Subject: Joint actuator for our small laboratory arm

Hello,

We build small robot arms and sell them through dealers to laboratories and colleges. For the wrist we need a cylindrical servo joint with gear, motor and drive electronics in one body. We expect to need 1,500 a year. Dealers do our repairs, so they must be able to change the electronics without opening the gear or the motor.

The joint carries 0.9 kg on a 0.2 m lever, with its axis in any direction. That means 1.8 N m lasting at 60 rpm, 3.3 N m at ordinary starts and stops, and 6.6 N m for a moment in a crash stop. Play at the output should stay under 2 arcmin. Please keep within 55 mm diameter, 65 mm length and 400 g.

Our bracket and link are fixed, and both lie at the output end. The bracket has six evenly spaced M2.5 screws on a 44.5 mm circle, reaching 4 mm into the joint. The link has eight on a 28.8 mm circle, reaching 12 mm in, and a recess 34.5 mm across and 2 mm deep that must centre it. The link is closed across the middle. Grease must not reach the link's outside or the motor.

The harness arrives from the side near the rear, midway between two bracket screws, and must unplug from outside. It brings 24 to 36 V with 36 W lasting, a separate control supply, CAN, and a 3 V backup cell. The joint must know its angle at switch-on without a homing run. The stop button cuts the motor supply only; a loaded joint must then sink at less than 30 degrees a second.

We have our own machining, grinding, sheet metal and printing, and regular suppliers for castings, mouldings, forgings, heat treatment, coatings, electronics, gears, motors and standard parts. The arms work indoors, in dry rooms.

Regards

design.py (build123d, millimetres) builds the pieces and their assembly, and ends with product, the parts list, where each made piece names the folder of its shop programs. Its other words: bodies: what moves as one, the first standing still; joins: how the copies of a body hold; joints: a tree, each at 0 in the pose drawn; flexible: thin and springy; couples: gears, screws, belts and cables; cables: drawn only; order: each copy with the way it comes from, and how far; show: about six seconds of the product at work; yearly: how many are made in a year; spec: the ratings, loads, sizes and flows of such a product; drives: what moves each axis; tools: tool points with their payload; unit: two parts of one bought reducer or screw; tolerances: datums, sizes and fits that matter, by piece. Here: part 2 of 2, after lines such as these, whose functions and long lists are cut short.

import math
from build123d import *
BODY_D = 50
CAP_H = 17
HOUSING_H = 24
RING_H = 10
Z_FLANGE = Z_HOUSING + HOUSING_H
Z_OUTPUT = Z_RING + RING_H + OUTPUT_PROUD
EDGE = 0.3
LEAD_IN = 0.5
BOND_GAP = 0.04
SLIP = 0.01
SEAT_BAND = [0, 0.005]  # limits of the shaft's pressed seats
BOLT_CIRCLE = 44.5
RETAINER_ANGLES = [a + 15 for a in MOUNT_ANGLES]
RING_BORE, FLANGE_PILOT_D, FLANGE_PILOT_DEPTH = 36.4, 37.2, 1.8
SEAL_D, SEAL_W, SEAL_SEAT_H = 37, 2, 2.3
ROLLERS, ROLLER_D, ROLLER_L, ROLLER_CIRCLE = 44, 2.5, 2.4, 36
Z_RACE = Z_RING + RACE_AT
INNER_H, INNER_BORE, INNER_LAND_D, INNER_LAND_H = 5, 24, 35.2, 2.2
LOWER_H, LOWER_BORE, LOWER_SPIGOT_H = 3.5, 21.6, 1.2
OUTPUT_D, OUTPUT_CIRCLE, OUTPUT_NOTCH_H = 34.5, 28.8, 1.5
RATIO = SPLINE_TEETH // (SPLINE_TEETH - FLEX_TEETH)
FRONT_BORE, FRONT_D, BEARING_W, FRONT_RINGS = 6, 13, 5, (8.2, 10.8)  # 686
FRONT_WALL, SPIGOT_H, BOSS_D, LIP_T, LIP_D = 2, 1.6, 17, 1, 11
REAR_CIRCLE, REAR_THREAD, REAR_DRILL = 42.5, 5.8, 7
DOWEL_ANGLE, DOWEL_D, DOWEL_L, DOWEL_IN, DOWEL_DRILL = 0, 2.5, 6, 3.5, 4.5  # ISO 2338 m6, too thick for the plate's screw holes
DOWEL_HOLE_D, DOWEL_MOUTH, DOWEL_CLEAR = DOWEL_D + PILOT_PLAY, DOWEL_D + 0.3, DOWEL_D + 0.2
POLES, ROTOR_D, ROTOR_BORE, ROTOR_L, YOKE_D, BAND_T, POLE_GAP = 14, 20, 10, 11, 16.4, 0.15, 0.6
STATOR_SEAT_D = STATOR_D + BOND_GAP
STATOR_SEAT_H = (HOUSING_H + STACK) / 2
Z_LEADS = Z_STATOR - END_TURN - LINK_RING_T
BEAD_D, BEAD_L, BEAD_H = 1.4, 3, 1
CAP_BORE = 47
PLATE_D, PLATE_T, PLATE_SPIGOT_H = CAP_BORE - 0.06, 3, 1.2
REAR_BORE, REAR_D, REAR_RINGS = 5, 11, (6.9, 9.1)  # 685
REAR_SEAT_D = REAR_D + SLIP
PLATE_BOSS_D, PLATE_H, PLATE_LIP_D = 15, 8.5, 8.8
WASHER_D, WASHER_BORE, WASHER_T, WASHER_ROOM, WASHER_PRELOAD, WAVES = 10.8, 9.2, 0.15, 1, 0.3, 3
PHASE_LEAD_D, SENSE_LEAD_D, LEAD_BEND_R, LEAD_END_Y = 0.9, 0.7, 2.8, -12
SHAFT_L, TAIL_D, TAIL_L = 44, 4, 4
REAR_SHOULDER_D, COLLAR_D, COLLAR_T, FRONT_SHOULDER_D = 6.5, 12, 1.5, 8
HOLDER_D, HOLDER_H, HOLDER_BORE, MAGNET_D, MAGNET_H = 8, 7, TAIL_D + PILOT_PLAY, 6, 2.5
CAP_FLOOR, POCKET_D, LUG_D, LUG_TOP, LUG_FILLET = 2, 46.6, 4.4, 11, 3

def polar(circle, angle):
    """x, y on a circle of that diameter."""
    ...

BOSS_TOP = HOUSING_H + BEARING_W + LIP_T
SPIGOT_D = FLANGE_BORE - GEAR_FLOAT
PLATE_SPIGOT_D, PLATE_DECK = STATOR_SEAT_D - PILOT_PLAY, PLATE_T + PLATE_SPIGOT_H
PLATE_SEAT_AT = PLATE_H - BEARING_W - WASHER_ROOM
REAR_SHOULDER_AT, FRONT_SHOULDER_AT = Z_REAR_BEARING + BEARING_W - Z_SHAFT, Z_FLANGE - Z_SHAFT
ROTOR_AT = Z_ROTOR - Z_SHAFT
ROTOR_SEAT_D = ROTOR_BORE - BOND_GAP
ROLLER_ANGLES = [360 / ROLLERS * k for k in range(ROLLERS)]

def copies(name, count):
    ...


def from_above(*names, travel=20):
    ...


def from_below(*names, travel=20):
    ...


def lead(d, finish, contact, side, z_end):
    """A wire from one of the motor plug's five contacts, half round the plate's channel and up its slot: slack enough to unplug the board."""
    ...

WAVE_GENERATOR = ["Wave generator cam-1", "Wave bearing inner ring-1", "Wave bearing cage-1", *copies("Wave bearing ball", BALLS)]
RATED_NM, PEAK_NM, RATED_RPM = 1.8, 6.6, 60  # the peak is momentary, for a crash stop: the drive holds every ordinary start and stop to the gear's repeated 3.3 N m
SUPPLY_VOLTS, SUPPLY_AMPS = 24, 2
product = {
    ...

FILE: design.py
    "joins": [
        ["Stator-1", "Housing-1", "glue"],
        ["Thermistor-1", "Stator winding-1", "glue"],
        ["Rotor-1", "Motor shaft-1", "glue"],
        ["Front bearing inner ring-1", "Motor shaft-1", "press"],  # both seats are drawn size on size, and their limits give the grip
        ["Rear bearing inner ring-1", "Motor shaft-1", "press"],
        ["Wave generator cam-1", "Motor shaft-1", "press"],  # 0.007 to 0.018 tight, with retaining compound: 2.5 N m at least, against the motor's 0.19
        ["Magnet holder-1", "Motor shaft-1", "glue"],  # retaining compound
        ["Encoder magnet-1", "Magnet holder-1", "glue"],
        ["Front bearing outer ring-1", "Housing-1", "glue"],  # retaining compound
        ["Dowel-1", "Housing-1", "glue"],  # retaining compound
        ["Lead bush-1", "Rear plate-1", "glue"],  # with the silicone that steadies the leads
        ["Thermal pad-1", "Rear cap-1", "glue"],  # by its adhesive back
        ["Lip seal case-1", "Outer ring-1", "press"],
        ["Power socket-1", "Drive board-1", "solder"],
        ["Motor socket-1", "Drive board-1", "solder"],
    ],
    "joints": [
        {"name": "output", "type": "hinge", "on": "frame", "moves": "output", "at": [0, 0, Z_RACE], "axis": [0, 0, 1]},
        {"name": "rotor", "type": "hinge", "on": "frame", "moves": "rotor", "at": [0, 0, Z_FLANGE + BEARING_W / 2], "axis": [0, 0, 1]},
    ],
    "couples": [{"follows": "rotor", "drive": "output", "ratio": RATIO, "between": ["Wave bearing cage-1", "Circular spline-1"], "unit": True}],
    "drives": [{"joint": "output", "by": ["Stator-1", "Rotor-1"], "rated": RATED_NM, "peak": PEAK_NM, "speed": RATED_RPM * 6, "brake": False}],
    "tools": [{"on": "Circular spline-1", "at": [0, 0, Z_OUTPUT], "payload_kg": 0.9}],
    # VM: 24 to 36 V for the bridge, from the arm's harness over J1.1, J1.2 and fuse F1; 2 A lasting, 3 A at the momentary peak. The arm's stop button cuts it.
    # VC: the same supply from ahead of the stop button, over J1.3, fuse F2 and D4, or else VM over D3; 0.1 A for the gate driver U2 and the converter U3.
    #   U2's charge pump rides on VC, so U1 reads both rails in each PWM period, and keeps the high sides off while VM lies 1 V or more under VC.
    # +3V3: U3, 0.3 A, for the controller U1, the encoder U4 and the CAN transceiver U5 (J1.5, J1.6).
    # VBK: +3V3 over D6, or the arm's 3 V backup cell over J1.4 and D7; 0.01 mA for the latches U7 and U8 and the turn counter U6.
    # Motor: U2 and MOSFETs Q1 to Q6, over J2.1 to J2.3 and three 24 AWG PTFE leads: 0.8 A rms at 1.8 N m, 1.4 A at 3.3 and 2.85 A at 6.6.
    # Thermistor: a divider on an analogue input of U1, over J2.4 and J2.5 and two 28 AWG leads.
    # Encoder: U4 reads the shaft's magnet within a turn, and U6 counts its turns with the power on or off; both lie on the board and need no cable.
    # Braking: when VM rises, U1 burns the returned power in the winding (24 W at the current limit). After a stop it shorts the phases, and the rated load
    #   sinks at some 20 degrees a second. There is no holding brake.
    "cables": [
        *[lead(PHASE_LEAD_D, f"{colour} plastic", k + 1, -1, Z_LEADS) for k, colour in enumerate(("red", "yellow", "blue"))],
        *[lead(SENSE_LEAD_D, "white plastic", k, 1, Z_LEADS - BEAD_H / 2) for k in (4, 5)],
    ],
    "order": [
        {"put": ["Housing-1"]},
        from_below("Dowel-1"),
        {"group": "stator", "steps": [{"put": ["Stator-1", "Stator winding-1"]}, from_below("Thermistor-1")]},
        from_below("@stator", travel=30),
        {"group": "rotor", "steps": [
            {"put": ["Motor shaft-1"]},
            from_below("Rotor-1", "Rotor band-1", travel=30),
            from_below("Rear bearing inner ring-1", "Rear bearing outer ring-1"),
            from_above("Front bearing inner ring-1", "Front bearing outer ring-1"),
            from_below("Magnet holder-1")]},
        from_below("@rotor", travel=50),
        {"group": "plate", "steps": [{"put": ["Rear plate-1"]}, from_above("Wave washer-1"), from_above("Lead bush-1")]},  # the motor's plug goes through the slot before the bush
        from_below("@plate"),
        from_below(*copies("Plate screw", 4)),
        {"group": "reducer", "steps": [
            {"put": ["Lower race-1"]},  # a stepped nest centres it and the outer ring while the rollers go in
            from_above("Outer ring-1"),
            *[{"put": [name], "path": [[*polar(-4, a), 2], [0, 0, 12]]} for name, a in zip(copies("Roller", ROLLERS), ROLLER_ANGLES)],
            from_above("Inner ring-1"),
            from_below(*copies("Race screw", 4)),
            from_above("Lip seal-1", "Lip seal case-1"),
            from_above("Circular spline-1"),
            from_above(*copies("Spline screw", 2)),
            {"group": "flexspline", "steps": [{"put": ["Flexspline-1"]}, from_above("Front O-ring-1"), from_below("Rear O-ring-1")]},
            from_below("@flexspline"),
            from_below(*copies("Retaining screw", len(RETAINER_ANGLES)))]},
        from_above("@reducer"),
        from_above(*copies("Ring screw", 2), travel=25),  # snug here, and tight once the running gear has centred itself
        from_above(*WAVE_GENERATOR, "Wave bearing outer ring-1"),  # at any angle, against a prop that reaches the shaft's tail through the magnet holder
        from_below("Encoder magnet-1"),
        from_below(*copies("Standoff", 3)),
        {"group": "drive", "steps": [{"put": ["Drive board-1"]}, from_above("Power socket-1", "Motor socket-1"), from_above("Motor plug-1")]},
        from_below("@drive"),
        from_below(*copies("Board screw", 3)),
        {"group": "cap", "steps": [{"put": ["Rear cap-1"]}, from_above("Thermal pad-1")]},
        from_below("@cap"),
        from_below(*copies("Cap screw", 4), travel=25),
    ],
    "show": [
        {"move": {"output": 90}, "seconds": 1.5},
        {"move": {"output": -45}, "seconds": 1.5},
        {"move": {"output": 360}, "seconds": 3, "steady": True},
    ],
    # The shaft's shoulders, the housing's lip and the washer's seat set the bearings' preload; plate and cap set the board's room.
    # Each ring's raceway is ground in one holding with its pilot: true to it within 0.005, to diameter within 0.005 either way, Ra 0.2. The rollers' grades span that.
    "tolerances": {
        "Housing": {"general": "ISO 2768-mK", "datums": [[0, -BODY_D / 2 + 1, HOUSING_H], [SPIGOT_D / 2, 0, HOUSING_H + EDGE]], "features": [
            {"at": [SPIGOT_D / 2, 0, HOUSING_H + EDGE], "size": "h7"},
            {"at": [(FRONT_D + SLIP) / 2, 0, HOUSING_H + 1], "size": "H6", "position": 0.025},
            {"at": [STATOR_SEAT_D / 2, 0, STATOR_SEAT_H / 2], "size": "H7", "position": 0.025},
            {"at": [*polar(REAR_CIRCLE, DOWEL_ANGLE), DOWEL_IN / 2], "d": DOWEL_HOLE_D, "size": "H7"},
            {"at": [(LIP_D + FRONT_D) / 4, 0, BOSS_TOP - LIP_T], "place": 0.03},
            {"at": [0, -BODY_D / 2 + 1, 0], "place": 0.03}]},
        "Outer ring": {"general": "ISO 2768-mK", "datums": [[BODY_D / 2 - 1, 0, 0], [FLANGE_PILOT_D / 2, 0, 1]], "features": [
            {"at": [FLANGE_PILOT_D / 2, 0, 1], "size": "H5"},
            {"at": [SEAL_D / 2, 0, RING_H - 1], "size": "H8"},
            {"at": [BODY_D / 2 - 1, 0, RING_H], "place": 0.01}]},
        "Inner ring": {"general": "ISO 2768-mK", "datums": [[INNER_BORE / 2 + 1, 0, 0], [INNER_BORE / 2, 0, INNER_H / 2]], "features": [
            {"at": [INNER_BORE / 2, 0, INNER_H / 2], "size": "H5"},
            {"at": [OUTPUT_D / 2, 0, INNER_H - 1], "size": "h8", "ra": 0.4},
            {"at": [INNER_BORE / 2 + 1, 0, INNER_H], "place": 0.01}]},
        "Lower race": {"general": "ISO 2768-mK", "datums": [[INNER_BORE / 2 + 1, 0, LOWER_H], [(INNER_BORE - SLIP) / 2, 0, LOWER_H + LEAD_IN]], "features": [
            {"at": [(INNER_BORE - SLIP) / 2, 0, LOWER_H + LEAD_IN], "size": "h5"}]},
        "Motor shaft": {"general": "ISO 2768-mK", "datums": [[FRONT_SHOULDER_D / 2 - 0.5, 0, FRONT_SHOULDER_AT], [0, FRONT_BORE / 2, FRONT_SHOULDER_AT + 2]], "features": [
            {"at": [0, FRONT_BORE / 2, FRONT_SHOULDER_AT + 2], "size": SEAT_BAND},
            {"at": [REAR_BORE / 2, 0, REAR_SHOULDER_AT - 2], "size": SEAT_BAND, "position": 0.008},
            {"at": [ROTOR_SEAT_D / 2, 0, ROTOR_AT + ROTOR_L / 2], "size": "h6"},
            {"at": [TAIL_D / 2, 0, TAIL_L / 2], "size": "h6"},
            {"at": [REAR_SHOULDER_D / 2 - 0.3, 0, REAR_SHOULDER_AT], "place": 0.03}]},
        "Magnet holder": {"general": "ISO 2768-mK", "features": [
            {"at": [HOLDER_BORE / 2, 0, HOLDER_H - TAIL_L / 2], "size": "H7"},
            {"at": [(MAGNET_D + BOND_GAP) / 2, 0, MAGNET_H / 2], "size": "H8"}]},
        "Rear plate": {"general": "ISO 2768-mK", "datums": [[0, -REAR_CIRCLE / 2, PLATE_T], [PLATE_SPIGOT_D / 2, 0, PLATE_T + 0.5]], "features": [
            {"at": [PLATE_SPIGOT_D / 2, 0, PLATE_T + 0.5], "size": "h6"},
            {"at": [REAR_SEAT_D / 2, 0, PLATE_H - BEARING_W / 2], "size": "H6", "position": 0.02},
            {"at": [0, PLATE_D / 2, PLATE_T / 2], "size": "h8"},
            {"at": [WASHER_D / 2 - 0.4, 0, PLATE_SEAT_AT], "place": 0.03},
            {"at": [0, -REAR_CIRCLE / 2, 0], "place": 0.05}]},
        "Rear cap": {"general": "ISO 2768-mK", "features": [
            {"at": [CAP_BORE / 2, 0, CAP_H - PLATE_T / 2], "size": "H8"},
            {"at": [0, 0, CAP_FLOOR], "place": 0.05}]},
    },
    "spec": {
        "size": [BODY_D, BODY_D, Z_OUTPUT],
        "grams": 350,
        "volts": SUPPLY_VOLTS,
        "watts": 36,
        "mates": [["Outer ring-1", f"PCD {BOLT_CIRCLE}"], ["Circular spline-1", f"PCD {OUTPUT_CIRCLE}"]],
        "loads": [{"joint": "output", "newton_metres": PEAK_NM}],
    },
}
